We need a tracked bomb disposal robot for police and army teams, about 40 a year. It has to work where the radio is jammed, so the operator must keep control and a live picture from at least 150 m whatever is on the air. The arm should carry 20 kg at full stretch, and that stretch should put the load at least 1.6 m ahead of the tracks. It also has to work to either side without shuffling the vehicle. The gripper opens to 250 mm or more and squeezes with 500 N. The robot must fire our disarming tools, and no fault elsewhere may set one off.

It goes through a 760 mm doorway and travels on a 450 kg tail lift. Nothing that can't fold down may stand above 1.4 m. I want 2.5 km/h, a 35 degree ramp and 120 mm kerbs. It runs from a 24 V supply, for four hours at an average of 600 W, in rain and from -20 to +60 C. Crews must be able to change the batteries at the roadside without lifting the vehicle. Anyone standing beside it must be able to stop it, and the arm must stay where it is when the power goes.

We're a machining and fabrication shop. Two fitters build each robot, and there is about 5,000 euros for tooling across the whole job, so no casting patterns or big moulds. Keep parts and labour under 90,000 euros a robot. Buy in whatever we'd be foolish to make ourselves.

# The design

**Width first, then weight**

The doorway fixes the plan view. Two 120 mm tracks, a 374 mm hull and 35 mm between hull and track on each side make 684 mm, which leaves 38 mm a side in a 760 mm door. Narrower tracks would give a wider hull, but they sink sooner in soft ground, and 374 mm already takes the batteries crosswise.

The ramp sizes the drives. At the 410 kg of my sum by assemblies, a 35 degree slope pulls 410 × 9.81 × 0.574 = 2,310 N. Half of that at the sprocket's 152 mm pitch radius is 175 N m per track. I take an 800 W bevel-planetary gear motor on each side, rated 140 N m with a 360 N m peak, so the ramp is a short-term load. At 50 rpm the 26 teeth of 36.6 mm pitch give 2.85 km/h.

A one-piece rubber track would run more quietly, but its mould alone would eat the tooling money. I buy hinged steel chain and bond on 152 rubber pads, all from one small two-part mould. That is the only mould we have to pay for.

Springing every road wheel would ride better, but the hull would then dip each time the arm swings out. I fix the outer wheels and spring only the middle two on each side, on steel bell cranks with 10 degrees of swing, about 20 mm of rise. The front idler sits high: its tread is 145 mm off the ground, so a 120 mm kerb meets the sloping run of track.

**Holding 20 kg at arm's length**

A turret lets the arm work sideways. For reach I compare a long fixed forearm with a telescoping one. The fixed one would always be 915 mm from elbow to wrist, too long for work close to the tracks. I choose a 790 mm upper arm and a forearm that runs from 525 to 915 mm. The middle of the jaw pads then reaches 2,135 mm from the shoulder.

The load alone puts 20 × 9.81 × 2.135 = 419 N m on the shoulder. I estimate 550 N m more for the arm itself, so about 970 N m against a rated 1,100. The elbow sees 264 N m from the load and roughly 430 in all, against 600. Wrist pitch needs about 100 of its 200 N m.

These three joints must hold without power. Plain reducers with brakes would do it, but then each brake alone carries the load. I put a 40:1 worm stage in front of each reducer. Its lead angle of 4.8 degrees resists being driven backward, and a motor brake backs it up. The price is efficiency. At the shoulder, 1.3 N m × 40 × 55 is 2,860 N m before losses, so the train must pass 38% to give 1,100; elbow and wrist need 42% for their ratings. One design of worm, case and clutch hub serves all three joints, which keeps the part count and the cost down.

A blow on the gripper must not break a reducer, so each worm wheel is gripped between two cones by a disc spring and can slip. The elbow is set to 22.6 N m: × 45 = 1,017 N m, above the drive's 850 peak and below the reducer's 1,225 shock rating. The wrist slips at 13 × 30 = 390, between 280 and 610. At 30 N m the shoulder would slip at 30 × 55 = 1,650 before losses, at least 10% over its reducer's 1,500 rating, and if that broke, the arm would fall. So its clutch is set to 24 N m, 24 × 55 = 1,320, and the drive's peak is capped at 1,200.

The upper arm is a ribbed channel milled from 6061 billet, 136 mm high with 8 mm walls. Bending near the hub is only about 14 MPa, so the room for the motor and reducer inside sets its size. The telescope is a 90 × 70 × 4 box tube running in acetal, pushed by a self-locking Tr 20 × 4 screw. Straight up it lifts about 39 kg, or 380 N, against 1,200. Level and fully out is harder: the load, 968 mm beyond the liner with the shoe only 140 mm behind it, presses on the two with about 2,900 N, or 580 N of friction at 0.2. Wrist and gripper add to that, so the full push is to be worked out, then tested.

The gripper's fingers are parallelograms, so the jaws stay parallel up to 300 mm apart. A screw drives a bronze nut with 10,000 N, half to each finger. With the jaws shut, the crank's 21 mm arm against the finger's 169 gives 5,000 × 21/169 = 620 N per jaw before losses in the links.

**Plate, billet and bar**

At 40 a year the hull is laser-cut 10 mm plate and a bent 5 mm belly, welded and then tapped. Turret walls, arm and wrist are milled. Drive shafts, axles and worms are turned from 42CrMo4. Wheels are turned aluminium. Sprockets and wheel brackets are 7075. The two wrist shells are printed in ASA, because a mould for 40 sets makes no sense. I buy the motors, reducers, bearings, slewing ring, throated worm wheels, cameras, amplifiers, slip rings and fibre reel.

**Power, signals and firing**

Four hours at 600 W takes 2.4 kWh. Four 12 V 55 Ah gel blocks would hold 24 × 110 = 2.64, need no care and cost far less than lithium, but they weigh 70 kg and can't give 2.4 in the cold. I take four heated lithium iron phosphate blocks of the same size, 12.8 V and 60 Ah each. Two strings of two hold 25.6 × 120 = 3.07 kWh and weigh 30 kg. The 40 kg saved must go back on as ballast at the rear wall, where they do more against tipping.

Control runs over 200 m of optical fibre from a motor reel, which jamming can't touch. A radio on the mast is the second path. Slip rings carry power and data through the turret and the wrist roll. The arm's harness is 775 mm long and slides through an eye on top of the turret; with the arm at its lowest it takes up 720.

One isolated firing unit sits in the turret and another in the elbow housing, each wired straight to its own sockets by screened pairs. No firing pair crosses a joint or shares a cable. Stop buttons on the hull's rear wall and on the winder both drop the main contactor. The brakes and self-locking screws are then meant to hold the tracks, turret, arm and jaws, while the mast camera stays live.

**Building it, and getting back in**

The hull is welded and coated, then takes the track drives, wheels and tracks, the mast and the electronics tray. The turret is built on the bench with the upper arm in it, lowered onto dowels and screwed from below through a 166 mm opening in the floor. Batteries, hatch and winder follow, then the forearm, wrist and gripper. Each worm stage is set and closed on the bench, so two fitters can work in parallel.

The batteries are a drawer behind the nose: four screws for the nose cover, six for the door, and the pack slides out and unplugs itself. The electronics are less handy. The winder stands on their hatch and must come off first.

**Check against the brief**

- Doorway 760 mm: met, 684.
- Tail lift 450 kg: not shown yet. The design mass is 383 kg, but my sum by assemblies comes nearer 410 with 30 kg of batteries and the 40 of ballast still to come. That leaves under a tenth on estimated weights, so the first robot gets weighed with both on.
- Fixed height 1.4 m: met, about 1,270 with the mast camera tilted up. The mast is bolted at one height and can't be raised for a better view.
- 2.5 km/h: met, 2.85.
- 35 degree ramp: torque met on peak rating only; grip, motor heating, the track brakes' hold against 175 N m each and, with the ballast at the rear, tipping backward to be tested.
- 120 mm kerb: to be tested; the lowest point under the belly is about 92 mm up.
- 20 kg at full reach, 1.6 m ahead: reach met, 1,858 mm to the middle of the pads. Joint torques rest on estimated arm weights and on the worm drives' efficiency, with only 13% in hand at the shoulder, so they are to be tested, as is the telescope's push once it is worked out. Stability is missed: load and arm tip with about 100 kg m over the front road wheel, and the rest holds only about 110 against that. 40 kg of ballast must go on the rear wall, where 10 kg adds about 10 kg m, to make it roughly 150. Its shape, its fastening and its clearance at the foot of a ramp are to be worked out, and stability is then to be tested on level ground first. On a slope the controller reads a tilt sensor on its board and stops the arm, and the tracks if they carry a stretched arm onto the slope, before load and arm pass two thirds of the tipping moment, their share on level ground with the ballast on.
- Work to either side: swing met, 205 degrees each way; tipping sideways over the track pads' outer edge, 337 mm from the middle, to be worked out from weighed parts, then tested under full load. On a side slope beyond about 25 degrees the turret's 500 N m won't swing a fully stretched, loaded arm.
- Jaws 250 mm and 500 N: opening met, 300. Force is 620 N before losses, to be tested.
- 150 m under jamming: length met, 200 m of fibre; the link to the operator's console, which is not part of this design, is to be tested.
- 24 V: met. Four hours: met by capacity, 3.07 kWh against 2.4; to be tested at -20 and +60 C. Gel gives less at this rate and only about 60% at -20 C, or 1.6 kWh. The lithium pack has 0.67 kWh to spare, and warming its 30 kg from -20 to +5 C takes about 0.2 of that. It costs more, and takes 40 kg off the hull, which the ballast must make up.
- Rain and temperature: to be tested. At +60 C the closed hull runs hotter than the air, so its heat must first be worked out against the limits of cells and electronics.
- Roadside battery change: met without lifting the robot, but it needs two people. With gel the drawer would weigh over 70 kg; with 30 kg of lithium it comes to about 40, which two can carry, to be tried with the real pack.
- Stop from beside it: missed at the front and front left, from where you must walk round to a button; the two sit at the rear and on the right. A third must go on the hull's front left corner, clear of the turret. Its mounting and its lead back through the hull are to be worked out.
- Arm holds without power: to be tested, at full stretch and on a side slope; every arm axis has a brake or a self-locking screw. The elbow and shoulder clutches have narrow windows, so both are set by measured slip, to be checked again at -20 and +60 C. The shoulder reducer needs a shock rating from its supplier.
- Firing the disarming tools: not shown. The buyer must give their firing pulse, plugs and recoil, to be matched to the firing units and the arm.
- Firing safety: missed. Separation is met by layout, but both units are armed over the motors' CAN bus, so each needs a second arming line that no controller fault can close. To be worked out are an arming signal of its own from the console, the receiver that closes the line, and the line's way through the turret's slip ring and the elbow. Fault behaviour is to be tested with that line in.
- Tooling 5,000 euros and 90,000 a robot: not costed; parts, hours and the mould must be priced before release. The single pad mould, the plate hull and the shared worm stage serve both limits; the lithium pack works against them.

**Still open**

The model that follows doesn't have these yet.
- Holding up release: rear ballast, third stop button, the second arming line of each firing unit.

design.py (build123d, millimetres) builds the pieces and their assembly, and ends with product, the parts list, where each made piece names the folder of its shop programs. Part 1 of 7:

FILE: design.py
"""Tracked bomb disposal robot: two steel tracks, a turret and a six-axis arm with a parallel gripper.

x runs forward, y to the robot's left, z up from the ground; the turret turns about x = y = 0.
"""
import math
from functools import cache, partial

from build123d import *


# ---------------------------------------------------------------- main sizes

# Hull
HULL_REAR, HULL_NOSE, NOSE_TOP_X = -757, 351, 293
HULL_Y, SIDE_T, BELLY_T, DECK_T = 187, 10, 5, 10
BELLY_Z, DECK_Z = 101, 391
HULL_IN, FLOOR_Z, DECK_LOW = HULL_Y - SIDE_T, BELLY_Z + BELLY_T, DECK_Z - DECK_T

# Running gear; a y here is the distance from the middle of the hull
TRACK_Y, TRACK_W, TRACK_LINKS, TRACK_PITCH = 282, 120, 76, 36.6
SLAT_T, PAD_H, KNUCKLE_D, KNUCKLE_IN, SEAT_PLAY = 2.5, 11.5, 10, 4, 0.4
GUIDE_PIN_Y, GUIDE_PIN_D, GUIDE_PIN_H, GUIDE_PLAY = 23, 7, 24, 1
SPROCKET, SPROCKET_TEETH = (-632, 183), 26
SPROCKET_R = TRACK_PITCH / 2 / math.sin(math.pi / SPROCKET_TEETH) + KNUCKLE_IN  # to the slats; the knuckles lie on the pitch circle
WHEEL_R, WHEEL_IN, WHEEL_OUT, DISC_T = 90, 231, 333, 10
WHEEL_X, WHEEL_Z = (-400, -205, 10, 209), WHEEL_R + SLAT_T + PAD_H
TOP_RUN = SPROCKET[1] + SPROCKET_R
ROLLER_R = 50
IDLER, ROLLER = (357, TOP_RUN - WHEEL_R), (-236, TOP_RUN - ROLLER_R)
CARRIER_Y, CRANK_T = 207, 15  # outer face of all that carries a wheel axle
TRAIL, APEX = (107, 61), (-68, 92)  # bell crank: pivot from the wheel, spring eye from the pivot
ANCHOR = (87, 61)  # spring anchor from a fixed wheel
SWING, IDLER_TRAVEL = 10, 8

# Turret
BASE_T, TURRET_Z, TURRET_FLOOR_T = 12, 444, 16
TURRET_REAR, TURRET_FRONT, TURRET_Y, FRONT_T, FRONT_TOP = -183, 116, 206, 14, 628
SHOULDER, DRUM_R, RING_D = (184, 709), 81, 290
RIGHT_CHEEK, LEFT_CHEEK = (-72, -54), (73, 106)
HOOD_T, RIM_T, COVER_T = 3, 8, 4
SLEW_Z, SLEW_W, SLEW_INNER_PC, SLEW_OUTER_PC = 407, 28, 139, 217  # crossed roller bearing 115 x 240 x 28
TURRET_MODULE, TURRET_BACKLASH, SUN_TEETH, PINION_TEETH, SUN_Z, SUN_W = 3, 0.15, 64, 17, 463, 30
TURRET_TOP_OF_FLOOR, CHEEK_FRONT = TURRET_Z + TURRET_FLOOR_T, TURRET_FRONT - FRONT_T

# Arm
UPPER_L, UPPER_HALF, UPPER_WALL = 790, 68, 8
UPPER_LID, UPPER_RIGHT, UPPER_LEFT = -50, -40, 30
FORE_RIGHT, FORE_LEFT, FORE_WALL = 32, 138, 8
SLIDE_Y, SLIDE_Z, FORE_HALF, STROKE = 97, 6, 61, 390
ELBOW_TOP, WRIST_X = 185, 525
TUBE_H, TUBE_W, TUBE_WALL, TUBE_R = 90, 70, 4, 8
ROLL_Y, ROLL_Z = -12, -30

# Worm stage of shoulder, elbow and wrist
WORM_MODULE, WORM_WHEEL_TEETH, WORM_PITCH_D, WORM_LEAD_ANGLE = 1.5, 40, 18, 4.8
WORM_CENTRES, WORM_PLANE, WORM_CASE_T, WORM_MOTOR_X, WORM_TILT, WRIST_TILT = 39.1, 14, 28, -60, 18, 16
INPUT_AF = 15

# Gripper
LINK_L, LINK_H, LINK_W, FINGER_CRANK, FORK_DEPTH = 170, 36, 12, 24, 28
INNER_PIVOT, OUTER_OFFSET = (130, 38), (-26, 21)
LINK_SHUT, LINK_OPEN = -6, 51  # 300 between the jaws when open
PALM_REAR, PALM_FRONT, PALM_HALF, JAW_L, JAW_HALF = 82, 227, 30, 165, 21

# Mast, winder and magazine
MAST, MAST_SECTION, MAST_FOOT, MAST_TOP, MAST_HEAD = (-792, -178), (70, 60), 250, 996, 1050
WINDER_Y, WINDER_REAR, WINDER_FRONT, HUMP = (-190, 110), -670, -358, (-502, 525, 102)
RACK_Z, RACK_SLOPE, RACK_PLACES, RACK_GAP = 515, 46, (-218, -38, 142), 72

SHOULDER_ANGLE, FOREARM_ANGLE, HAND_ANGLE, LINK_ANGLE = 146.7, 34, 19, 16

# Screws: pitch, clearance hole, head diameter, key
THREAD = {3: (0.5, 3.4, 5.5, 2.5), 4: (0.7, 4.5, 7, 3), 5: (0.8, 5.5, 8.5, 4), 6: (1, 6.6, 10, 5),
          8: (1.25, 9, 13, 6), 10: (1.5, 11, 16, 8), 12: (1.75, 13.5, 18, 10)}
COUNTERBORE = {3: 6.5, 4: 8, 5: 10, 6: 11, 8: 15, 10: 18}

# Seats in aluminium are bored so much under the outer ring: N7 for ball bearings, R7 for taper cups
BALL_TIGHT, CUP_TIGHT = 0.02, 0.05
EYE_BORE, EYE_H = 24, 19  # cable eyes
PIN_TIGHT = 0.02  # holes that must keep an m6 dowel are reamed so much under it

# ---------------------------------------------------------------- outlines

ADD, CUT = Mode.ADD, Mode.SUBTRACT
SIDES = (-1, 1)  # right, left


def polar(r, degrees, centre=(0, 0)):
    return centre[0] + r * math.cos(math.radians(degrees)), centre[1] + r * math.sin(math.radians(degrees))


def circle_of(count, d, start=0, centre=(0, 0)):
    return [polar(d / 2, start + 360 * k / count, centre) for k in range(count)]


def grid(us, vs):
    return [(u, v) for u in us for v in vs]


def tangent(a, b):
    """The straight run from circle a to circle b, (u, v, r) each: its ends, and the angle of its outward normal."""
    normal = math.degrees(math.atan2(b[1] - a[1], b[0] - a[0]) - math.acos((a[2] - b[2]) / math.dist(a[:2], b[:2])))
    return polar(a[2], normal, a), polar(b[2], normal, b), normal


def edges_round(circles, closed=True):
    """Lines and arcs that run anticlockwise round circles; a negative radius is a hollow, 0 a sharp corner."""
    runs = [tangent(a, b) for a, b in zip(circles, circles[1:] + circles[:closed])]
    edges = []
    for k, (start, end, normal) in enumerate(runs):
        circle = circles[k]
        turn = (normal - runs[k - 1][2]) % 360 - 360 * (circle[2] < 0)
        if circle[2] and (k or closed) and 0.01 < abs(turn) < 359.99:
            edges.append(Edge.make_three_point_arc(runs[k - 1][1], polar(circle[2], normal - turn / 2, circle), start))
        if math.dist(start, end) > 1e-4:
            edges.append(Edge.make_line(start, end))
    return edges


def around(*circles):
    return Face(Wire(edges_round(list(circles))))


def corner_circles(points):
    """The circles that round the corners (u, v, r) of an anticlockwise polygon."""
    circles = []
    for before, p, after in zip(points[-1:] + points, points, points[1:] + points[:1]):
        if len(p) == 2:
            circles.append((*p, 0))
            continue
        a, b = ((Vector(*q[:2]) - Vector(*p[:2])).normalized() for q in (before, after))
        centre = Vector(*p[:2]) + (a + b) * (p[2] / abs(a.cross(b).Z))
        circles.append((centre.X, centre.Y, math.copysign(p[2], b.cross(a).Z)))
    return circles


def outline(*points):
    return around(*corner_circles(list(points)))


def rect(u0, u1, v0, v1, r=0):
    return outline(*[(*p, r) if r else p for p in ((u0, v0), (u1, v0), (u1, v1), (u0, v1))])


def disc(d, centre=(0, 0)):
    return Face(Wire.make_circle(d / 2, Plane((*centre, 0))))


def slot(width, low, high):
    """Along v, with round ends."""
    return around((0, low + width / 2, width / 2), (0, high - width / 2, width / 2))


def hexagon(across_flats):
    return outline(*circle_of(6, across_flats * 2 / math.sqrt(3)))


def inset(circles, by):
    """The same closed outline, moved inward; corners that are too tight for that become sharp."""
    normals = [tangent(a, b)[2] for a, b in zip(circles, circles[1:] + circles[:1])]
    moved = []
    for k, (u, v, r) in enumerate(circles):
        half = ((normals[k] - normals[k - 1] + 180) % 360 - 180) / 2
        moved.append((u, v, r - by) if r > by or r < 0 else (*polar((r - by) / math.cos(math.radians(half)), normals[k] - half, (u, v)), 0))
    return moved


def strip(line, t):
    """The section of a bent sheet whose outside follows an open line of circles."""
    first, last = tangent(*line[:2])[2], tangent(*line[-2:])[2]
    inner = [(*polar(-t, first, line[0]), 0), *[(u, v, r - t) for u, v, r in line[1:-1]], (*polar(-t, last, line[-1]), 0)]
    ends = [Edge.make_line(line[k][:2], inner[k][:2]) for k in (0, -1)]
    return Face(Wire(edges_round(line, False) + edges_round(inner, False) + ends))


def half_tooth(pitch_r, teeth, backlash, r):
    """The angle from the middle of an involute tooth of 20 degrees to its flank, at a radius."""
    pressure = math.radians(20)
    roll = math.acos(min(pitch_r * math.cos(pressure) / r, 1))
    return 90 / teeth + math.degrees(-backlash / 2 / pitch_r + math.tan(pressure) - pressure - math.tan(roll) + roll)


def gear_outline(module, teeth, backlash):
    """One tooth lies on +x."""
    pitch_r = module * teeth / 2
    base, tip, root = pitch_r * math.cos(math.radians(20)), pitch_r + module, pitch_r - 1.25 * module
    half = partial(half_tooth, pitch_r, teeth, backlash)
    waist = root + 0.3 * module
    foot = max(base, waist)
    flank = [(r, half(r)) for r in (foot, (foot + tip) / 2, tip)]
    dedendum = [flank[0], *[(waist, half(foot))] * (base > waist), (root, min(half(foot) + math.degrees(0.2 * module / root), 165 / teeth))]
    edges = []
    for k in range(teeth):
        a = 360 * k / teeth
        up, down = [polar(r, a - h) for r, h in flank], [polar(r, a + h) for r, h in flank[::-1]]
        gap = [polar(r, a + h) for r, h in dedendum] + [polar(r, a + 360 / teeth - h) for r, h in dedendum[::-1]]
        edges += [Edge.make_three_point_arc(*up), Edge.make_line(up[2], down[0]), Edge.make_three_point_arc(*down), *map(Edge.make_line, gap, gap[1:])]
    return Face(Wire(edges))


# ---------------------------------------------------------------- features, used inside BuildPart

def prism(axis, face, low, high, mode=ADD):
    """Extrudes an outline along x (drawn in y, z), y (drawn in x, z) or z (drawn in x, y)."""
    plane = {"x": Plane.YZ.offset(low), "y": Plane.XZ.offset(-high), "z": Plane.XY.offset(low)}[axis]
    extrude(plane * face, high - low, dir=plane.z_dir, mode=mode)


def block(x0, x1, y0, y1, z0, z1, mode=ADD):
    prism("z", rect(x0, x1, y0, y1), z0, z1, mode)


def turned(*profile, edge=0.5, mode=ADD, at=Location()):
    """Revolves a profile of (diameter, z) about z, with a chamfer on each square outer corner; a third number sets its own."""
    points = [Vector(p[0] / 2, p[1]) for p in profile]
    sense = sum(a.cross(b).Z for a, b in zip(points, points[1:] + points[:1]))
    corners = []
    for given, before, p, after in zip(profile, points[-1:] + points, points, points[1:] + points[:1]):
        a, b = before - p, after - p
        square = abs(a.normalized().dot(b.normalized())) < 0.01 and b.cross(a).Z * sense > 0 and p.X > 0
        size = given[2] if len(given) > 2 else edge * (square and min(a.length, b.length) >= 3 * edge)
        corners += [p + a.normalized() * size, p + b.normalized() * size] if size else [p]
    revolve(at * (Plane.XZ * Face(Wire.make_polygon(corners))), Axis(at), mode=mode)


def sleeve(bore, d, low, high, edge=0):
    turned((bore, low), (d, low), (d, high), (bore, high), edge=edge)


def pegs(places, d, low, high, mode=ADD):
    """A cylinder at each place, along its z."""
    add([at * Solid.make_cylinder(d / 2, high - low, Plane.XY.offset(low)) for at in places], mode=mode)


def drill(places, d, depth, under=0):
    pegs(places, d, -under - depth, -under, CUT)


def clear(places, m, depth, sunk=0, under=0):
    """Clearance holes below the screws' heads, with counterbores above them."""
    drill(places, THREAD[m][1], depth, under)
    if sunk:
        pegs(places, COUNTERBORE[m], 0, sunk, CUT)


def tap(places, m, under, depth):
    """Blind tapped holes that begin so far under the screws' heads; the core hole runs on two pitches."""
    core = round(m - THREAD[m][0] + 0.01, 1)
    drill(places, m, depth, under)
    drill(places, core, depth + 2 * THREAD[m][0], under)
    point = Plane((0, 0, -under - depth - 2 * THREAD[m][0]), z_dir=(0, 0, -1))
    add([at * Solid.make_cone(core / 2, 0, 0.3 * core, point) for at in places], mode=CUT)


def tap_through(places, m, under, depth):
    drill(places, m, depth, under)


def countersink(places, m, sunk=0):
    """For a head that lies flush, or so much below the face."""
    depth = 0.62 * m + sunk
    add([at * Solid.make_cone(m / 2, m / 2 + depth, depth, Plane.XY.offset(-depth)) for at in places], mode=CUT)


def key_seat(d, width, depth, low, high):
    """DIN 6885 A seat on the +x side of a shaft along z."""
    prism("x", slot(width, low, high), d / 2 - depth, d / 2 + 1, CUT)


def keyed_bore(d, width, reach, low, high):
    prism("z", disc(d), low, high, CUT)
    block(0, reach, -width / 2, width / 2, low, high, CUT)


# ---------------------------------------------------------------- places

def on(face, level, points):
    """Places on a plane such as "+z" or "-y", each with its z pointing out of that plane."""
    axis = "xyz".index(face[1])
    normal = [(1 if face[0] == "+" else -1) * (k == axis) for k in range(3)]
    x_dir = (0, 1, 0) if axis == 0 else (1, 0, 0)
    return [Plane((*p[:axis], level, *p[axis:]), x_dir, normal).location for p in points]


def within(frames, places):
    frames, places = ([v] if isinstance(v, Location) else v for v in (frames, places))
    return [frame * at for frame in frames for at in places]


def raised(places, by):
    return within(places, Pos(0, 0, by))


def along(heights):
    return [Pos(0, 0, z) for z in heights]


def beyond(places, by):
    """The far side of what the screws pass through, for their nuts."""
    return within(places, Pos(0, 0, -by) * Rot(180, 0, 0))


def axles(*centres):
    """Frames on the hull's middle plane with z pointing outward, the right side first."""
    return [at for face in ("-y", "+y") for at in on(face, 0, centres)]


def on_edge(a, b, share, y):
    """A place on the straight run between two circles of a side outline, pointing outward."""
    start, end, normal = tangent(a, b)
    x, z = (p + (q - p) * share for p, q in zip(start, end))
    nx, nz = polar(1, normal)
    return Plane((x, y, z), (nz, 0, -nx), (nx, 0, nz)).location


UPPER = Pos(SHOULDER[0], 0, SHOULDER[1]) * Rot(0, -SHOULDER_ANGLE, 0)
FOREARM = UPPER * Pos(UPPER_L, 0, 0) * Rot(0, SHOULDER_ANGLE - FOREARM_ANGLE, 0)
HEAD = FOREARM * Pos(WRIST_X, 0, SLIDE_Z)
HAND = HEAD * Rot(0, FOREARM_ANGLE - HAND_ANGLE, 0)
GRIP = HAND * Pos(0, ROLL_Y, ROLL_Z)


# ---------------------------------------------------------------- standard parts

def shank(m, length):
    turned((0, -length), (m, -length, 0.1 * m), (m, 0), (0, 0), edge=0)


@cache
def cap_screw(m, length):
    """ISO 4762"""
    with BuildPart() as p:
        shank(m, length)
        turned((0, 0), (THREAD[m][2], 0), (THREAD[m][2], m, 0.1 * m), (0, m), edge=0)
        prism("z", hexagon(THREAD[m][3]), 0.45 * m, m, CUT)
    return p.part


@cache
def button_screw(m, length):
    """ISO 7380"""
    with BuildPart() as p:
        shank(m, length)
        turned((0, 0), (1.9 * m, 0), (1.9 * m, 0.08 * m), (1.5 * m, 0.34 * m), (0.8 * m, 0.55 * m), (0, 0.55 * m), edge=0)
        prism("z", hexagon(0.6 * m), 0.15 * m, m, CUT)
    return p.part


@cache
def sunk_screw(m, length):
    """ISO 10642"""
    with BuildPart() as p:
        shank(m, length)
        turned((0, -0.62 * m), (m, -0.62 * m), (2.24 * m, 0), (0, 0), edge=0)
        prism("z", hexagon(0.6 * m), -0.4 * m, 0, CUT)
    return p.part


ACROSS_FLATS = {3: 5.5, 6: 10, 8: 13, 10: 16, 12: 18, 16: 24, 22: 27}


@cache
def hex_bolt(m, length):
    """ISO 4017"""
    with BuildPart() as p:
        shank(m, length)
        prism("z", hexagon(ACROSS_FLATS[m]), 0, {3: 2, 8: 5.3, 10: 6.4}[m])
    return p.part


@cache
def nut(m, height):
    """ISO 4032, ISO 4035 or ISO 7040, by its height"""
    with BuildPart() as p:
        prism("z", hexagon(ACROSS_FLATS[m]), 0, height)
        prism("z", disc(m), 0, height, CUT)
    return p.part


@cache
def set_screw(m, length):
    """ISO 4026"""
    with BuildPart() as p:
        shank(m, length)
        prism("z", hexagon(m / 2), -length / 2, 0, CUT)
    return p.part


@cache
def ring(bore, d, width):
    """A washer, lining, lip seal or spacer, standing on z = 0."""
    with BuildPart() as p:
        sleeve(bore, d, 0, width)
    return p.part


@cache
def o_ring(bore, cord):
    """Drawn round, so it reaches into the faces that squeeze it."""
    with BuildPart() as p:
        Torus((bore + cord) / 2, cord / 2)
    return p.part


def o_ring_groove(d, cord, z):
    """Four corners of a turned profile, in rising z: the ring is squeezed by a fifth."""
    floor, half = d - 1.6 * cord, cord / 2 + 0.4
    return [(d, z - half, 0), (floor, z - half), (floor, z + half), (d, z + half, 0)]


@cache
def dowel(d, length):
    with BuildPart() as p:
        turned((0, 0), (d, 0), (d, length), (0, length), edge=0.1 * d)
    return p.part


@cache
def key(width, height, length):
    """DIN 6885 A, lying along z with its floor on x = 0."""
    with BuildPart() as p:
        prism("x", slot(width, 0, length), 0, height)
    return p.part


@cache
def inner_ring(bore, d, width):
    with BuildPart() as p:
        sleeve(bore, bore + 0.32 * (d - bore), 0, width, 0.3)
    return p.part


@cache
def outer_ring(bore, d, width):
    """With the rolling elements and the seals, which stand back from the faces."""
    seal, land = bore + 0.32 * (d - bore) + 0.06, d - 0.3 * (d - bore)
    with BuildPart() as p:
        turned((seal, 0.4), (land, 0.4), (land, 0), (d, 0, 0.3), (d, width, 0.3), (land, width), (land, width - 0.4), (seal, width - 0.4), edge=0)
    return p.part


@cache
def lock_nut(m, d, height):
    """DIN 981 slotted nut"""
    with BuildPart() as p:
        turned((m, 0), ((m + d) / 2, 0), (d, 1.5), (d, height), (m, height), edge=0)
        with PolarLocations(d / 2, 4):
            Box(4, 5, 2 * height, mode=CUT)
    return p.part


@cache
def buffer(d, height, m, stud, tapped=0):
    """Rubber mount standing on z = 0, with a stud below and perhaps a thread in its top."""
    with BuildPart() as p:
        shank(m, stud)
        turned((0, 0), (d, 0), (d, height), (0, height), edge=1)
        if tapped:
            prism("z", disc(m), height - tapped, height, CUT)
    return p.part


@cache
def gland(m, height, *ways):
    """Cable gland, its thread pointing to -z; its seal has a way (d, y) for each cable."""
    with BuildPart() as p:
        turned((0, -6), (m, -6), (m, 0), (m + 1, 0), (m + 1, height - 3), (m - 4, height), (0, height), edge=0)
        prism("z", hexagon(m + 3), 0, 4)
        for d, y in ways:
            prism("z", disc(d, (0, y)), -6, height, CUT)
    return p.part


@cache
def panel_fitting(d, height):
    """Lamp, vent or capped socket with an M16 thread."""
    with BuildPart() as p:
        shank(16, 8)
        turned((0, 0), (d + 5, 0), (d + 5, 3), (d, 3), (d, height, 2), (0, height))
    return p.part


@cache
def flanged_socket(d, height):
    """Capped socket with an M16 thread and a square flange."""
    half = d / 2 + 3.5
    with BuildPart() as p:
        shank(16, 8)
        prism("z", rect(-half, half, -half, half, 2.5), 0, 3)
        turned((0, 3), (d, 3), (d, height, 2), (0, height))
        drill(on("+z", 3, grid(*2 * [(3 - half, half - 3)])), 3, 1)
    return p.part


@cache
def make_cable_eye():
    """With an M6 stud; cables run through it along x"""
    with BuildPart() as p:
        prism("x", disc(EYE_BORE + 10, (0, EYE_H)), -4, 4)
        prism("x", disc(EYE_BORE, (0, EYE_H)), -4, 4, CUT)
        fillet(p.edges().filter_by(GeomType.CIRCLE), 2)
        turned((0, 0), (14, 0), (14, 5), (0, 5))
        shank(6, 10)
    return p.part


@cache
def grommet(hole, bore, panel):
    """The panel lies between z = 0 and -panel."""
    with BuildPart() as p:
        turned((bore, -panel - 1.5), (hole + 3, -panel - 1.5), (hole + 3, -panel), (hole, -panel), (hole, 0), (hole + 3, 0), (hole + 3, 1.5), (bore, 1.5))
    return p.part


def feet(length, level=3):
    """The two screws of an electronic module."""
    return on("+z", level, [(s * (length / 2 + 5), 0) for s in SIDES])


@cache
def module(length, width, height, ways, m):
    """A cased electronic module with two feet and a row of plug sockets."""
    with BuildPart() as p:
        prism("z", rect(-length / 2 - 10, length / 2 + 10, -width / 2, width / 2, 3), 0, 3)
        prism("z", rect(-length / 2, length / 2, -width / 2, width / 2, 2), 3, height)
        with Locations((0, width / 2 - 8, height)):
            with GridLocations(length / ways, 0, ways, 1):
                Box(0.8 * length / ways, 11, 10, mode=CUT)
        clear(feet(length), m, 3)
    return p.part


# ---------------------------------------------------------------- hull

CHIN, BROW = (285, BELLY_Z), (NOSE_TOP_X, DECK_LOW)
HULL_LINE = corner_circles([(HULL_REAR, DECK_LOW), (HULL_REAR, BELLY_Z, 70), (*CHIN, 12), (HULL_NOSE, 172, 12), (HULL_NOSE, 323, 12), BROW])
NOSE_SLIT, NOSE_NOTCH, NOSE_HALF, NOSE_RIB_Y = 6, (22, 20), HULL_IN - 1, (163, 175)  # a slit of 20 cm2 at each end airs the nose
CHIN_SLOPE, BROW_SLOPE = tangent(*HULL_LINE[2:4])[2] + 90, tangent(*HULL_LINE[4:])[2] + 90
BELLY_LINE = [*HULL_LINE[:2], (CHIN[0] - NOSE_SLIT, BELLY_Z, 0)]
NOSE_LINE = [(*polar(NOSE_SLIT, CHIN_SLOPE, CHIN), 0), *HULL_LINE[3:5], (*polar(-NOSE_SLIT, BROW_SLOPE, BROW), 0)]
NOTCH_END = (*polar(NOSE_NOTCH[0], CHIN_SLOPE, NOSE_LINE[0]), 0)
SIDE_RIB_X, SIDE_RIB_Z, SIDE_RIB = (-550, 200), 190, (4, 10)
DRIVES, IDLERS, ROLLERS = axles(SPROCKET), axles(IDLER), axles(ROLLER)
FIXED_WHEELS = [(x, WHEEL_Z) for x in WHEEL_X[::3]]
PIVOTS = [(x + TRAIL[0], WHEEL_Z + TRAIL[1]) for x in WHEEL_X[1:3]]
WHEELS = axles(*[(x, WHEEL_Z) for x in WHEEL_X], IDLER)
DRIVE_FLANGE, DRIVE_SPIGOT_D = 199, 100
DRIVE_SCREWS = on("+z", DRIVE_FLANGE, circle_of(6, 122))
BRACKET_HOLES = [(-22, 60), (68, 60), (18, 38)]
BRACKET_POINTS = [(x + u, z + v) for x, z in FIXED_WHEELS for u, v in BRACKET_HOLES]
GUIDE_TOP = 215
GUIDE_SCREWS = on("+z", GUIDE_TOP - 9, grid((-218, -192, -85), (-38, 38)))
PIVOT_BOSS, APEX_BOSS, AXLE_BOSS, STOP_D, STOP_SEAT, STOP_PLAY, STOP_WALL = 22, 13, 21, 20, 10, 1, 8
RAISED_AXLE = 180 + math.degrees(math.atan2(TRAIL[1], TRAIL[0])) - SWING
STOPS = [polar(AXLE_BOSS + STOP_D / 2, RAISED_AXLE - 90, polar(math.hypot(*TRAIL), RAISED_AXLE, p)) for p in PIVOTS]
GASKET_T, GASKET_GAP = 1, 0.8  # squeezed by a fifth
FOAM_T, FOAM_GAP = 2, 1.3
HATCH, HATCH_T = (-715, -230, -150, 150), 4
HATCH_TOP = DECK_Z + FOAM_GAP + HATCH_T
HATCH_SCREWS = on("+z", HATCH_TOP, grid((-720, -305, -240), (-162, 162)) + grid((-727, -218), (-60, 60)) + [(-515, -162)])  # the last is inside the winder
WINDER_BASE_T = 5
WINDER_SCREWS = on("+z", HATCH_TOP + WINDER_BASE_T, grid((-690, -340), (-162, 162)) + [(-515, 162)])
BASE_SCREWS = on("+z", DECK_Z + BASE_T, grid((-185, -110, -35, 40, 115), (-152, 152)) + grid((-185, 170), (-60, 60)))
TOW_EYES = [Pos(190, s * 164, DECK_Z) for s in SIDES]
TOW_SCREWS = on("+z", 20, [(-10, 0)])
MAST_BOLTS = on("-x", MAST[0] - MAST_SECTION[0] / 2, grid((-160,), (300, 350)))
MAST_FOOT_T = 8
MAST_FOOT_SCREWS = on("+z", DECK_Z + MAST_FOOT_T, grid((-746,), (-165, -125)))
STOP_BUTTON = on("-x", HULL_REAR, [(95, 345)])
REAR_SOCKETS, CHARGE_SOCKET = on("-x", HULL_REAR, [(45, 295), (45, 345), (135, 345)]), on("-x", HULL_REAR, [(135, 295)])
HULL_VENT, MAIN_SWITCH = on("-x", HULL_REAR, [(-112, 362)]), on("-x", HULL_REAR, [(-60, 345)])[0]
MAIN_SWITCH_D, MAIN_SWITCH_L, MAIN_SWITCH_SCREWS = 38, 40, on("+z", 4, grid((0,), (-27, 27)))
REAR_RIBS = [Pos(HULL_REAR, s * 22, DECK_LOW) for s in SIDES]
NAME_PLATE, NAME_PLATE_T = on_edge(*HULL_LINE[4:], 0.5, 0), 2
DECK_EYE = on("-z", DECK_LOW, [(-150, 40)])[0]
BASE_DOWEL_D, DECK_DOWELS = 8, on("+z", DECK_Z, grid((-150,), (-110, 110)))
LEDGE_X, LEDGE_Z, LEDGE_W, LEDGE_T = (-715, -345), 266, 50, 6
TRAY_MOUNTS = on("+z", LEDGE_Z, grid((-692, -368), (-137, 137)))
FLOOR_WAY_D, FLOOR_HATCH_D, FLOOR_HATCH_T, FLOOR_HATCH_TOP = 166, 214, 5, BELLY_Z - GASKET_GAP
FLOOR_SCREWS = on("-z", FLOOR_HATCH_TOP - FLOOR_HATCH_T, circle_of(8, (FLOOR_WAY_D + FLOOR_HATCH_D) / 2, 22.5))

# The battery pack is a drawer behind the nose cover
BATTERY = (138, 229, 208)
RAIL_TOP, RAIL_Y, RAIL_LIP, RAIL_PLAY = 117, (116, 138), (6, 5), 1
SKID_T, SKID_W, SKID_SUNK, PAN_T, PAN_HALF, FRAME_T, BAR_T = 5, 25, 0.8, 4, 130, 10, 6
PAN_TOP = RAIL_TOP + SKID_T + PAN_T
PACK_X, PACK_PITCH, PACK_HALF = -42, 150, (306, 123)
PACK_REAR, PACK_FRONT, TONGUE_W, PACK_PLUG_X = PACK_X - PACK_HALF[0], PACK_X + PACK_HALF[0], 90, -452
BATTERY_TURNS = (0, 180, 180, 0)  # two strings of two blocks; in each, one stands the other way round, so that its plus faces its neighbour's minus
BATTERIES = [Pos(PACK_X + PACK_PITCH * (k - 1.5), 0, PAN_TOP) * Rot(0, 0, turn) for k, turn in enumerate(BATTERY_TURNS)]
BATTERY_TOP = PAN_TOP + BATTERY[2]
POST_Y = 85
PLUS, MINUS = SIDES  # a block's posts, in its own frame
TERMINALS = on("+z", BATTERY[2], [(0, s * POST_Y) for s in SIDES])
BATTERY_TIES = on("+z", BATTERY_TOP + BAR_T, [(PACK_X + s * PACK_PITCH, 0) for s in SIDES])
SKID_HOLES, SKID_SCREW_Y = [k * PACK_PITCH for k in range(-2, 3)], 113
FRAME_SCREWS = on("-z", RAIL_TOP + SKID_SUNK, grid([PACK_X + x for x in SKID_HOLES], (-SKID_SCREW_Y, SKID_SCREW_Y)))
DRAWER_SIDES = [Pos(PACK_X, 0, 0) * Rot(0, 0, 90 - s * 90) for s in SIDES]
BULKHEAD_T, DOOR_T, DOORWAY = 10, 8, (-PAN_HALF - 3, PAN_HALF + 3, RAIL_TOP - 1, 354)
DOOR_X, DOOR_CORD, DOOR_GROOVE = PACK_FRONT + DOOR_T, 4, (2.5, 7.5, 2.8)  # the groove's edges, from the doorway, and its depth
DOOR_SCREWS = on("+x", DOOR_X, grid((-152, 152), (135, 240, 345)))
DRAWER_SCREWS = on("+x", DOOR_X, grid((-95, -30, 30, 95), (PAN_TOP + FRAME_T / 2,)))
HANDLE, HANDLE_L, HANDLE_H = on("+x", DOOR_X, [(0, 240)])[0], 120, 42
HANDLE_SCREWS = on("-z", -DOOR_T, [(s * HANDLE_L / 2, 0) for s in SIDES])
NOSE_FOOT, NOSE_SCREW_Y = PACK_FRONT + 16, [s * sum(NOSE_RIB_Y) / 2 for s in SIDES]
NOSE_TOP_SCREWS, NOSE_FOOT_SCREWS = on("+z", DECK_Z, grid((PACK_FRONT + 12,), NOSE_SCREW_Y)), on("+x", NOSE_FOOT, grid(NOSE_SCREW_Y, (FLOOR_Z + 9,)))
PLUG_Z, PLUG_NOSE = PAN_TOP + 15, (22, 18, 10)  # length, half width and half height
PLUG_FOOT_SCREWS = on("+z", PAN_TOP + 3, grid((PACK_PLUG_X + 18,), (-33, 33)))
SOCKET_SCREWS = on("+z", FLOOR_Z + 7, grid((PACK_PLUG_X - 70, PACK_PLUG_X + 6), (0,)))


@cache
def make_hull_side():
    """Both sides are the same plate; y runs through it."""
    with BuildPart() as p:
        prism("y", around(*HULL_LINE), 0, SIDE_T)
        drill(on("+y", SIDE_T, [SPROCKET]), DRIVE_SPIGOT_D + 0.3, SIDE_T)
        clear(within(DRIVES[1], DRIVE_SCREWS), 8, SIDE_T, under=DRIVE_FLANGE - SIDE_T)
        tap_through(within(IDLERS[1], GUIDE_SCREWS), 8, GUIDE_TOP - 9 - SIDE_T, SIDE_T)
        tap_through(on("+y", SIDE_T, BRACKET_POINTS), 8, 0, SIDE_T)
        tap_through(on("+y", SIDE_T, STOPS), 8, 0, SIDE_T)
        drill(on("+y", SIDE_T, PIVOTS), 25, SIDE_T)  # H7 for the pivot bushes
        drill(on("+y", SIDE_T, [ROLLER]), 12.2, SIDE_T)
    return p.part


def make_hull_belly():
    """Rear wall and floor in one bent sheet."""
    with BuildPart() as p:
        prism("y", strip(BELLY_LINE, BELLY_T), -HULL_IN, HULL_IN)
        prism("z", disc(FLOOR_WAY_D), BELLY_Z, FLOOR_Z, CUT)
        clear(FLOOR_SCREWS, 6, BELLY_T, under=FLOOR_HATCH_T + GASKET_GAP)
        tap_through(SOCKET_SCREWS, 5, 7, BELLY_T)
        drill(STOP_BUTTON, 22.3, BELLY_T)  # IEC 60947-5-1 panel hole
        tap_through(REAR_SOCKETS + CHARGE_SOCKET + HULL_VENT, 16, 0, BELLY_T)
        drill([MAIN_SWITCH], MAIN_SWITCH_D + 0.5, BELLY_T)
        tap_through(within(MAIN_SWITCH, MAIN_SWITCH_SCREWS), 4, 4, BELLY_T)
        clear(MAST_BOLTS, 8, BELLY_T, under=MAST_SECTION[0])
    return p.part


def make_deck():
    half = [(HULL_REAR, -HULL_Y), (125, -HULL_Y), (125, -210, 6), (NOSE_TOP_X, -210, 15)]
    with BuildPart() as p:
        prism("z", outline(*half, *[(q[0], -q[1], *q[2:]) for q in half[::-1]]), DECK_LOW, DECK_Z)
        prism("z", rect(*HATCH, 12), DECK_LOW, DECK_Z, CUT)
        prism("z", disc(180), DECK_LOW, DECK_Z, CUT)  # under the turret
        tap_through(HATCH_SCREWS, 6, HATCH_TOP - DECK_Z, DECK_T)
        tap_through(WINDER_SCREWS, 6, HATCH_TOP + WINDER_BASE_T - DECK_Z, DECK_T)
        tap_through(BASE_SCREWS, 8, BASE_T, DECK_T)
        tap_through(MAST_FOOT_SCREWS, 6, MAST_FOOT_T, DECK_T)
        tap_through(within(TOW_EYES, TOW_SCREWS), 10, 20, DECK_T)
        tap_through([DECK_EYE], 6, 0, DECK_T)
        drill(DECK_DOWELS, BASE_DOWEL_D - PIN_TIGHT, DECK_T)
        clear(NOSE_TOP_SCREWS, 6, DECK_T)
        countersink(NOSE_TOP_SCREWS, 6)
    return p.part


def make_nose_cover():
    """The bevelled nose comes off with four screws; its lower corners let the key in to two of them."""
    with BuildPart() as p:
        prism("y", strip(NOSE_LINE, BELLY_T), -NOSE_HALF, NOSE_HALF)
        for s in SIDES:
            prism("y", strip([NOSE_LINE[0], NOTCH_END], BELLY_T), *sorted((s * (NOSE_HALF - NOSE_NOTCH[1]), s * NOSE_HALF)), CUT)
    return p.part


@cache
def make_nose_rib():
    """The left one of two in the nose cover; they pass a blow on the bumper to the bulkhead"""
    low, high = polar(BELLY_T, CHIN_SLOPE + 90, NOTCH_END), polar(BELLY_T, BROW_SLOPE + 90, NOSE_LINE[-1])
    corners = [(PACK_FRONT, FLOOR_Z + 1, 0), (NOSE_FOOT, FLOOR_Z + 1, 0), (NOSE_FOOT + 3, low[1] - 3, -3), (*low, 0), *[(x, z, r - BELLY_T) for x, z, r in NOSE_LINE[1:3]],
               (*high, 0), (*polar((DECK_LOW - high[1]) * math.sqrt(2), BROW_SLOPE, high), 0), (PACK_FRONT, DECK_LOW, 0)]
    with BuildPart() as p:
        prism("y", around(*corners), *NOSE_RIB_Y)
        tap(NOSE_TOP_SCREWS[1:], 6, DECK_T, 12)
        clear(NOSE_FOOT_SCREWS[1:], 6, NOSE_FOOT - PACK_FRONT)
    return p.part


@cache
def make_side_rib():
    """Along the hull's side, level with the tops of the road wheels."""
    t, height = SIDE_RIB
    with BuildPart() as p:
        block(*SIDE_RIB_X, -t / 2, t / 2, -height / 2, height / 2)
    return p.part


def make_bumper():
    half = [(0, -NOSE_HALF), (8, -NOSE_HALF), (8, -90, 12), (19, -68, 12)]
    with BuildPart() as p:
        prism("z", outline(*half, *[(q[0], -q[1], *q[2:]) for q in half[::-1]]), -15, 15)
    return p.part


@cache
def make_rear_rib():
    """One of the pair on the rear wall; z = 0 is the deck's underside."""
    with BuildPart() as p:
        prism("y", outline((0, 0), (-18, 0, 4), (-18, -76, 4), (0, -84)), -9, 9)
    return p.part


def make_name_plate():
    with BuildPart() as p:
        prism("z", rect(-22.5, 22.5, -55, 55, 3), 0, NAME_PLATE_T)
    return p.part


@cache
def make_tray_ledge():
    """Angle 50 x 50 x 6 along the hull's side"""
    length = LEDGE_X[1] - LEDGE_X[0]
    with BuildPart() as p:
        block(-length / 2, length / 2, 0, LEDGE_W, 0, LEDGE_T)
        block(-length / 2, length / 2, 0, LEDGE_T, 0, LEDGE_W)
        tap_through(on("+z", LEDGE_T, [(at.position.X - sum(LEDGE_X) / 2, HULL_IN - at.position.Y) for at in TRAY_MOUNTS[1::2]]), 6, 0, LEDGE_T)
    return p.part


def make_floor_ring():
    """Stiffens the floor round the opening by which the turret is fastened, and takes its hatch's screws"""
    with BuildPart() as p:
        sleeve(FLOOR_WAY_D, FLOOR_HATCH_D, FLOOR_Z, FLOOR_Z + FRAME_T)
        tap_through(FLOOR_SCREWS, 6, BELLY_T + GASKET_GAP + FLOOR_HATCH_T, FRAME_T)
    return p.part


def make_floor_hatch():
    with BuildPart() as p:
        prism("z", disc(FLOOR_HATCH_D), FLOOR_HATCH_TOP - FLOOR_HATCH_T, FLOOR_HATCH_TOP)
        clear(FLOOR_SCREWS, 6, FLOOR_HATCH_T)
    return p.part


def doorway(grow):
    y0, y1, z0, z1 = DOORWAY
    return rect(y0 - grow, y1 + grow, z0 - grow, z1 + grow, 4 + grow)


def make_bulkhead():
    """Closes the hull behind the nose cover, and frames the battery drawer's door"""
    with BuildPart() as p:
        block(PACK_FRONT - BULKHEAD_T, PACK_FRONT, -HULL_IN, HULL_IN, FLOOR_Z, DECK_LOW)
        prism("x", doorway(0), PACK_FRONT - BULKHEAD_T, PACK_FRONT, CUT)
        tap_through(DOOR_SCREWS, 8, DOOR_T, BULKHEAD_T)
        tap_through(NOSE_FOOT_SCREWS, 6, NOSE_FOOT - PACK_FRONT, BULKHEAD_T)
    return p.part


@cache
def make_battery_rail():
    """The left one; the drawer's skid runs on its ledge, and its lip holds the pan down"""
    wall, slot_top = PAN_HALF + RAIL_PLAY, PAN_TOP + RAIL_PLAY
    length = PACK_HALF[0] - BULKHEAD_T - 2
    with BuildPart() as p:
        block(-length, length, *RAIL_Y, FLOOR_Z, RAIL_TOP)
        block(-length, length, wall, RAIL_Y[1], RAIL_TOP, slot_top)
        block(-length, length, wall - RAIL_LIP[0], RAIL_Y[1], slot_top, slot_top + RAIL_LIP[1])
    return p.part


@cache
def make_battery_skid():
    """The left one; the screws' heads lie below its running face"""
    screws = on("-z", RAIL_TOP, grid(SKID_HOLES, (SKID_SCREW_Y,)))
    with BuildPart() as p:
        block(-PACK_HALF[0], PACK_HALF[0], PAN_HALF - SKID_W, PAN_HALF, RAIL_TOP, RAIL_TOP + SKID_T)
        clear(screws, 5, SKID_T)
        countersink(screws, 5, SKID_SUNK)
    return p.part


def make_battery_frame():
    """On the pan, it keeps the four blocks in their places and takes the tie rods and the door"""
    x, y = BATTERY[0] / 2 + 0.5, BATTERY[1] / 2 + 0.5
    with BuildPart() as p:
        prism("z", rect(PACK_REAR, PACK_FRONT, -PACK_HALF[1], PACK_HALF[1], 4), PAN_TOP, PAN_TOP + FRAME_T)
        for at in BATTERIES:
            prism("z", Pos(at.position.X, 0) * rect(-x, x, -y, y, 5), PAN_TOP, PAN_TOP + FRAME_T, CUT)
        tap_through(BATTERY_TIES, 6, BATTERY_TOP + BAR_T - PAN_TOP - FRAME_T, FRAME_T)
        tap_through(FRAME_SCREWS, 5, PAN_TOP - RAIL_TOP - SKID_SUNK, FRAME_T)
        tap_through(DRAWER_SCREWS, 5, DOOR_T, PACK_FRONT - BATTERIES[-1].position.X - x)
    return p.part


def make_battery_pan():
    """The drawer's floor; its tongue carries the main fuse and the pack's plug"""
    half = [(PACK_PLUG_X, -TONGUE_W / 2, 6), (PACK_REAR, -TONGUE_W / 2, 6), (PACK_REAR, -PAN_HALF, 5), (PACK_FRONT, -PAN_HALF)]
    with BuildPart() as p:
        prism("z", outline(*half, *[(q[0], -q[1], *q[2:]) for q in half[::-1]]), PAN_TOP - PAN_T, PAN_TOP)
        clear(FRAME_SCREWS, 5, SKID_T + PAN_T)
        tap_through(PACK_SCREWS, 4, 3, PAN_T)
    return p.part


def battery_door_blank():
    with BuildPart() as p:
        prism("x", rect(-162, 162, FLOOR_Z + 0.5, 372, 8), PACK_FRONT, DOOR_X)
        clear(DOOR_SCREWS, 8, DOOR_T)
        clear(DRAWER_SCREWS, 5, DOOR_T)
        clear(within(HANDLE, HANDLE_SCREWS), 6, DOOR_T)
    return p.part


def door_groove(play=0):
    inner, outer, _ = DOOR_GROOVE
    return Face(doorway(outer - play).outer_wire(), [doorway(inner + play).outer_wire()])


def make_battery_door():
    """The drawer's front"""
    with BuildPart() as p:
        add(battery_door_blank())
        prism("x", door_groove(), PACK_FRONT, PACK_FRONT + DOOR_GROOVE[2], CUT)
    return p.part


def make_door_seal():
    """At its free thickness, so it reaches into the bulkhead, which squeezes it by 30%"""
    inner, outer, depth = DOOR_GROOVE
    with BuildPart() as p:
        prism("x", door_groove((outer - inner - DOOR_CORD) / 2), PACK_FRONT + depth - DOOR_CORD, PACK_FRONT + depth)
    return p.part


def make_drawer_handle():
    half = HANDLE_L / 2
    with BuildPart() as p:
        prism("y", strip(corner_circles([(half + 6, 0), (half + 6, HANDLE_H, 20), (-half - 6, HANDLE_H, 20), (-half - 6, 0)]), 12), -9, 9)
        drill(HANDLE_SCREWS, 6, 12, DOOR_T)
    return p.part


def make_pack_plug():
    """Its tapered nose finds the socket as the drawer goes home"""
    length, half, rise = PLUG_NOSE
    with BuildPart() as p:
        prism("z", rect(PACK_PLUG_X, PACK_PLUG_X + 36, -40, 40, 3), PAN_TOP, PAN_TOP + 3)
        prism("z", rect(PACK_PLUG_X, PACK_PLUG_X + 36, -24, 24, 3), PAN_TOP + 3, PAN_TOP + 30)
        prism("x", rect(-half, half, PLUG_Z - rise, PLUG_Z + rise, 4), PACK_PLUG_X - length, PACK_PLUG_X)
        chamfer(p.faces().sort_by(Axis.X)[0].edges(), 3)
        clear(PLUG_FOOT_SCREWS, 4, 3)
    return p.part


def make_pack_socket():
    """On the floor between the track motors; its contacts float"""
    length, half, rise = PLUG_NOSE
    rear, mouth = PACK_PLUG_X - 62, PACK_PLUG_X - 2
    with BuildPart() as p:
        prism("z", rect(rear - 16, mouth + 16, -25, 25, 3), FLOOR_Z, FLOOR_Z + 7)
        prism("z", rect(rear, mouth, -25, 25, 3), FLOOR_Z + 7, PAN_TOP + 32)
        prism("x", rect(-half - 0.5, half + 0.5, PLUG_Z - rise - 0.5, PLUG_Z + rise + 0.5, 4), PACK_PLUG_X - length, mouth, CUT)
        clear(SOCKET_SCREWS, 5, 7)
    return p.part


def gasket(edge, opening, face, screws, t, gap):
    """At its free thickness, in the gap above a face."""
    low = face - (t - gap) / 2
    with BuildPart() as p:
        prism("z", edge, low, low + t)
        prism("z", opening, low, low + t, CUT)
        clear(screws, 6, 12)
    return p.part


def make_floor_gasket():
    return gasket(disc(FLOOR_HATCH_D), disc(FLOOR_WAY_D), FLOOR_HATCH_TOP, FLOOR_SCREWS, GASKET_T, GASKET_GAP)


@cache
def make_battery():
    """Its heater and its management are inside."""
    length, width, height = BATTERY
    with BuildPart() as p:
        prism("z", rect(-length / 2, length / 2, -width / 2, width / 2, 6), 0, height)
        pegs(TERMINALS, 18, 0, 12)
    return p.part

@cache
def make_terminal_cap():
    with BuildPart() as p:
        turned((17.4, 0), (22, 0), (22, 14, 1), (0, 14), (0, 12), (17.4, 12), edge=0)
        prism("x", disc(10, (0, 7)), -12, 12, CUT)
    return p.part


def make_battery_bar():
    with BuildPart() as p:
        prism("z", rect(PACK_X - 240, PACK_X + 240, -25, 25, 8), BATTERY_TOP, BATTERY_TOP + BAR_T)
        clear(BATTERY_TIES, 6, BAR_T)
    return p.part


@cache
def tie_rod(m, length):
    with BuildPart() as p:
        shank(m, length)
    return p.part


HATCH_EDGE = rect(HATCH[0] - 22, HATCH[1] + 22, HATCH[2] - 22, HATCH[3] + 22, 12)
HATCH_GLAND = on("+z", HATCH_TOP, [(-300, 0)])


def make_hatch_gasket():
    return gasket(HATCH_EDGE, rect(*HATCH, 12), DECK_Z, HATCH_SCREWS + WINDER_SCREWS, FOAM_T, FOAM_GAP)


def make_hatch():
    with BuildPart() as p:
        prism("z", HATCH_EDGE, HATCH_TOP - HATCH_T, HATCH_TOP)
        clear(HATCH_SCREWS + WINDER_SCREWS, 6, 12)
        tap_through(HATCH_GLAND, 20, 0, HATCH_T)
    return p.part


@cache
def make_towing_eye():
    with BuildPart() as p:
        prism("y", outline((-24, 0), (26, 0), (26, 31, 5), (-24, 31, 5)), -14, 14)
        clear(TOW_SCREWS, 10, 20, 11)
        drill(on("+y", 14, [(13, 16)]), 13, 28)
    return p.part


def make_stop_button():
    """Its collar carries the panel seal, as those of the main switch, sockets, lamp, vent and glands do"""
    with BuildPart() as p:
        turned((0, -40), (20, -40), (20, -14), (22, -14), (22, 0), (52, 0), (52, 2), (30, 2), (30, 10), (18, 10), (18, 16), (40, 16), (40, 24), (28, 30), (0, 30))
    return p.part


def make_main_switch():
    """With its key in place; the terminals are on its back."""
    with BuildPart() as p:
        turned((0, -MAIN_SWITCH_L), (MAIN_SWITCH_D, -MAIN_SWITCH_L), (MAIN_SWITCH_D, 12, 2), (16, 12), (16, 22), (0, 22))
        prism("z", around((0, -27, 7), (0, 0, 24), (0, 27, 7), (0, 0, 24)), 0, 4)
        prism("z", slot(10, -20, 20), 22, 34)
        clear(MAIN_SWITCH_SCREWS, 4, 4)
    return p.part


# ---------------------------------------------------------------- electronics in the hull

TRAY_Z, TRAY_T, MOUNT_H, STANDOFF_H, BOARD_T = LEDGE_Z + 15, 4, 15, 8, 1.6
TRAY_TOP = TRAY_Z + TRAY_T
# Length, width, height and sockets
TRACK_AMPLIFIER, VIDEO_SWITCH, FIBRE_CONVERTER, CONTACTOR, FUSE_HOLDER = (110, 80, 32, 4), (70, 56, 26, 4), (70, 40, 24, 3), (48, 44, 60, 3), (50, 22, 26, 3)
BUS_BAR, TOOL_INTERFACE, FUSE_BLOCK = (60, 28, 24, 4), (50, 22, 24, 3), (80, 22, 22, 5)
AXIS_AMPLIFIER, TURRET_NODE, ARM_NODE = (56, 44, 18, 3), (98, 44, 18, 7), (56, 44, 20, 4)
TRACK_AMPLIFIERS = [Pos(-640, s * 78, TRAY_TOP) for s in SIDES]
VIDEO_AT, CONVERTER_AT = Pos(-405, 88, TRAY_TOP), Pos(-640, 0, TRAY_TOP)
CONTACTOR_AT, MINUS_BAR_AT = Pos(-395, -75, TRAY_TOP), Pos(-470, -129, TRAY_TOP)
PLUS_BAR_AT, *BREAKERS = [Pos(-395, 26 * k - 10, TRAY_TOP) for k in range(3)]  # then those of arm and charging
MAIN_FUSE_AT = Pos(PACK_REAR - 18, 0, PAN_TOP) * Rot(0, 0, 90)
PACK_SCREWS = within(MAIN_FUSE_AT, feet(FUSE_HOLDER[0])) + PLUG_FOOT_SCREWS
POWER_BOARD, CONTROLLER_BOARD = (120, 80), (90, 64)
POWER_PLUGS = {"battery": (51, -18), "switched": (-51, -18), "arm signals": (-51, 2), "controller": (-38, 31), "rear stop": (-20, 31), "winder stop": (-5, 31), "coil": (10, 31),
               "auxiliary": (36, 31)}
CONTROLLER_PLUGS = {"power": (-22, -25), "drives": (-22, 25), "video": (20, 25)}
POWER_AT, CONTROLLER_AT = Pos(-503, -70, TRAY_TOP + STANDOFF_H), Pos(-512, 70, TRAY_TOP + STANDOFF_H)
TRAY_SCREWS = raised(TRAY_MOUNTS, MOUNT_H + TRAY_T)
MODULE_SCREWS = (within(TRACK_AMPLIFIERS, feet(TRACK_AMPLIFIER[0])) + within([VIDEO_AT, CONVERTER_AT], feet(VIDEO_SWITCH[0]))
                 + within(CONTACTOR_AT, feet(CONTACTOR[0])) + within([PLUS_BAR_AT, *BREAKERS], feet(FUSE_HOLDER[0])) + within(MINUS_BAR_AT, feet(BUS_BAR[0])))


def board_holes(size):
    return grid(*[(5 - s / 2, s / 2 - 5) for s in size])


BOARD_SCREWS = [at for frame, size in ((POWER_AT, POWER_BOARD), (CONTROLLER_AT, CONTROLLER_BOARD)) for at in within(frame, on("+z", BOARD_T, board_holes(size)))]


def make_electronics_tray():
    with BuildPart() as p:
        prism("z", rect(-710, -356, -147, 147, 10), TRAY_Z, TRAY_TOP)
        prism("z", rect(-570, -450, -27, 27, 12), TRAY_Z, TRAY_TOP, CUT)  # cables to the track motors and the pack's socket
        clear(TRAY_SCREWS, 6, TRAY_T)
        tap_through(MODULE_SCREWS, 4, 3, TRAY_T)
        tap_through(BOARD_SCREWS, 3, BOARD_T + STANDOFF_H, TRAY_T)
    return p.part


def bare_board(size):
    with BuildPart() as p:
        block(-size[0] / 2, size[0] / 2, -size[1] / 2, size[1] / 2, 0, BOARD_T)
        drill(on("+z", BOARD_T, board_holes(size)), 3.2, BOARD_T)
    return p.part


def make_power_board():
    return bare_board(POWER_BOARD)


def make_controller_board():
    return bare_board(CONTROLLER_BOARD)


# ---------------------------------------------------------------- track drives; z is the distance from the hull's middle

DRIVE_BEARINGS, DRIVE_BEARING = (191, 273), (45, 75, 20)  # taper rollers 32009
DRIVE_KEY, SHAFT_FLANGE, HUB_FACE, SPROCKET_IN, SPROCKET_OUT = (124, 169), (313, 327), 341, 246, 318
HUB_SCREWS = on("+z", HUB_FACE - 6.5, circle_of(12, 78, 15))
SPROCKET_BOLTS = on("+z", SPROCKET_OUT + 8, circle_of(3, 196, 40))


@cache
def make_track_motor():
    """Bevel-planetary gearbox, with its motor, brake and encoder lying forward."""
    with BuildPart() as p:
        prism("z", rect(-70, 70, -70, 70, 34), 37, HULL_IN)
        turned((0, 60), (110, 60), (110, 245), (96, 245), (96, 280), (0, 280), edge=2, at=on("+x", 0, [(0, 105)])[0])
        prism("z", disc(56), 110, HULL_IN - 7, CUT)
        prism("z", disc(48), 110, HULL_IN, CUT)
        drill(DRIVE_SCREWS, 8, 18, DRIVE_FLANGE - HULL_IN)
    return p.part


@cache
def make_track_motor_output():
    with BuildPart() as p:
        turned((0, 110.1), (55.9, 110.1), (55.9, HULL_IN - 7.1), (47.9, HULL_IN - 7.1), (47.9, HULL_IN - 1), (0, HULL_IN - 1))
        keyed_bore(35, 10, 20.8, 115, HULL_IN)
    return p.part


@cache
def make_drive_housing():
    (low, high), seat = DRIVE_BEARINGS, DRIVE_BEARING[1] - CUP_TIGHT
    with BuildPart() as p:
        turned((seat, HULL_IN + 0.5), (DRIVE_SPIGOT_D, HULL_IN + 0.5), (DRIVE_SPIGOT_D, HULL_Y), (140, HULL_Y), (140, DRIVE_FLANGE), (96, DRIVE_FLANGE),
               (96, 305), (seat, 305), (seat, high), (67, high), (67, low + 20), (seat, low + 20))
        clear(DRIVE_SCREWS, 8, DRIVE_FLANGE - HULL_Y)
    return p.part


def drive_shaft_blank():
    low, high = DRIVE_BEARINGS
    with BuildPart() as p:
        turned((0, 120), (34.97, 120, 1), (34.97, 178), (45, 178, 1), (45, low + 0.5), (42.5, low + 0.5), (42.5, low + 4.5), (45, low + 4.5), (45, high + 20),
               (55, high + 20, 1), (55, SHAFT_FLANGE[0]), (96, SHAFT_FLANGE[0]), (96, SHAFT_FLANGE[1]), (39.96, SHAFT_FLANGE[1]), (39.96, 331), (0, 331))
    return p.part


@cache
def make_drive_shaft():
    with BuildPart() as p:
        add(drive_shaft_blank())
        key_seat(35, 10, 5, *DRIVE_KEY)
        tap_through(HUB_SCREWS, 6, HUB_FACE - 6.5 - SHAFT_FLANGE[1], SHAFT_FLANGE[1] - SHAFT_FLANGE[0])
    return p.part


@cache
def make_sprocket_hub():
    with BuildPart() as p:
        turned((120, 314), (159.9, 314), (159.9, SPROCKET_OUT), (230, SPROCKET_OUT), (230, SPROCKET_OUT + 8, 4), (172, SPROCKET_OUT + 8), (151, HUB_FACE),
               (0, HUB_FACE), (0, 332), (40, 332), (40, SHAFT_FLANGE[1]), (120, SHAFT_FLANGE[1]))
        clear(HUB_SCREWS, 6, 8, 6.5)
        clear(SPROCKET_BOLTS, 10, 8)
    return p.part
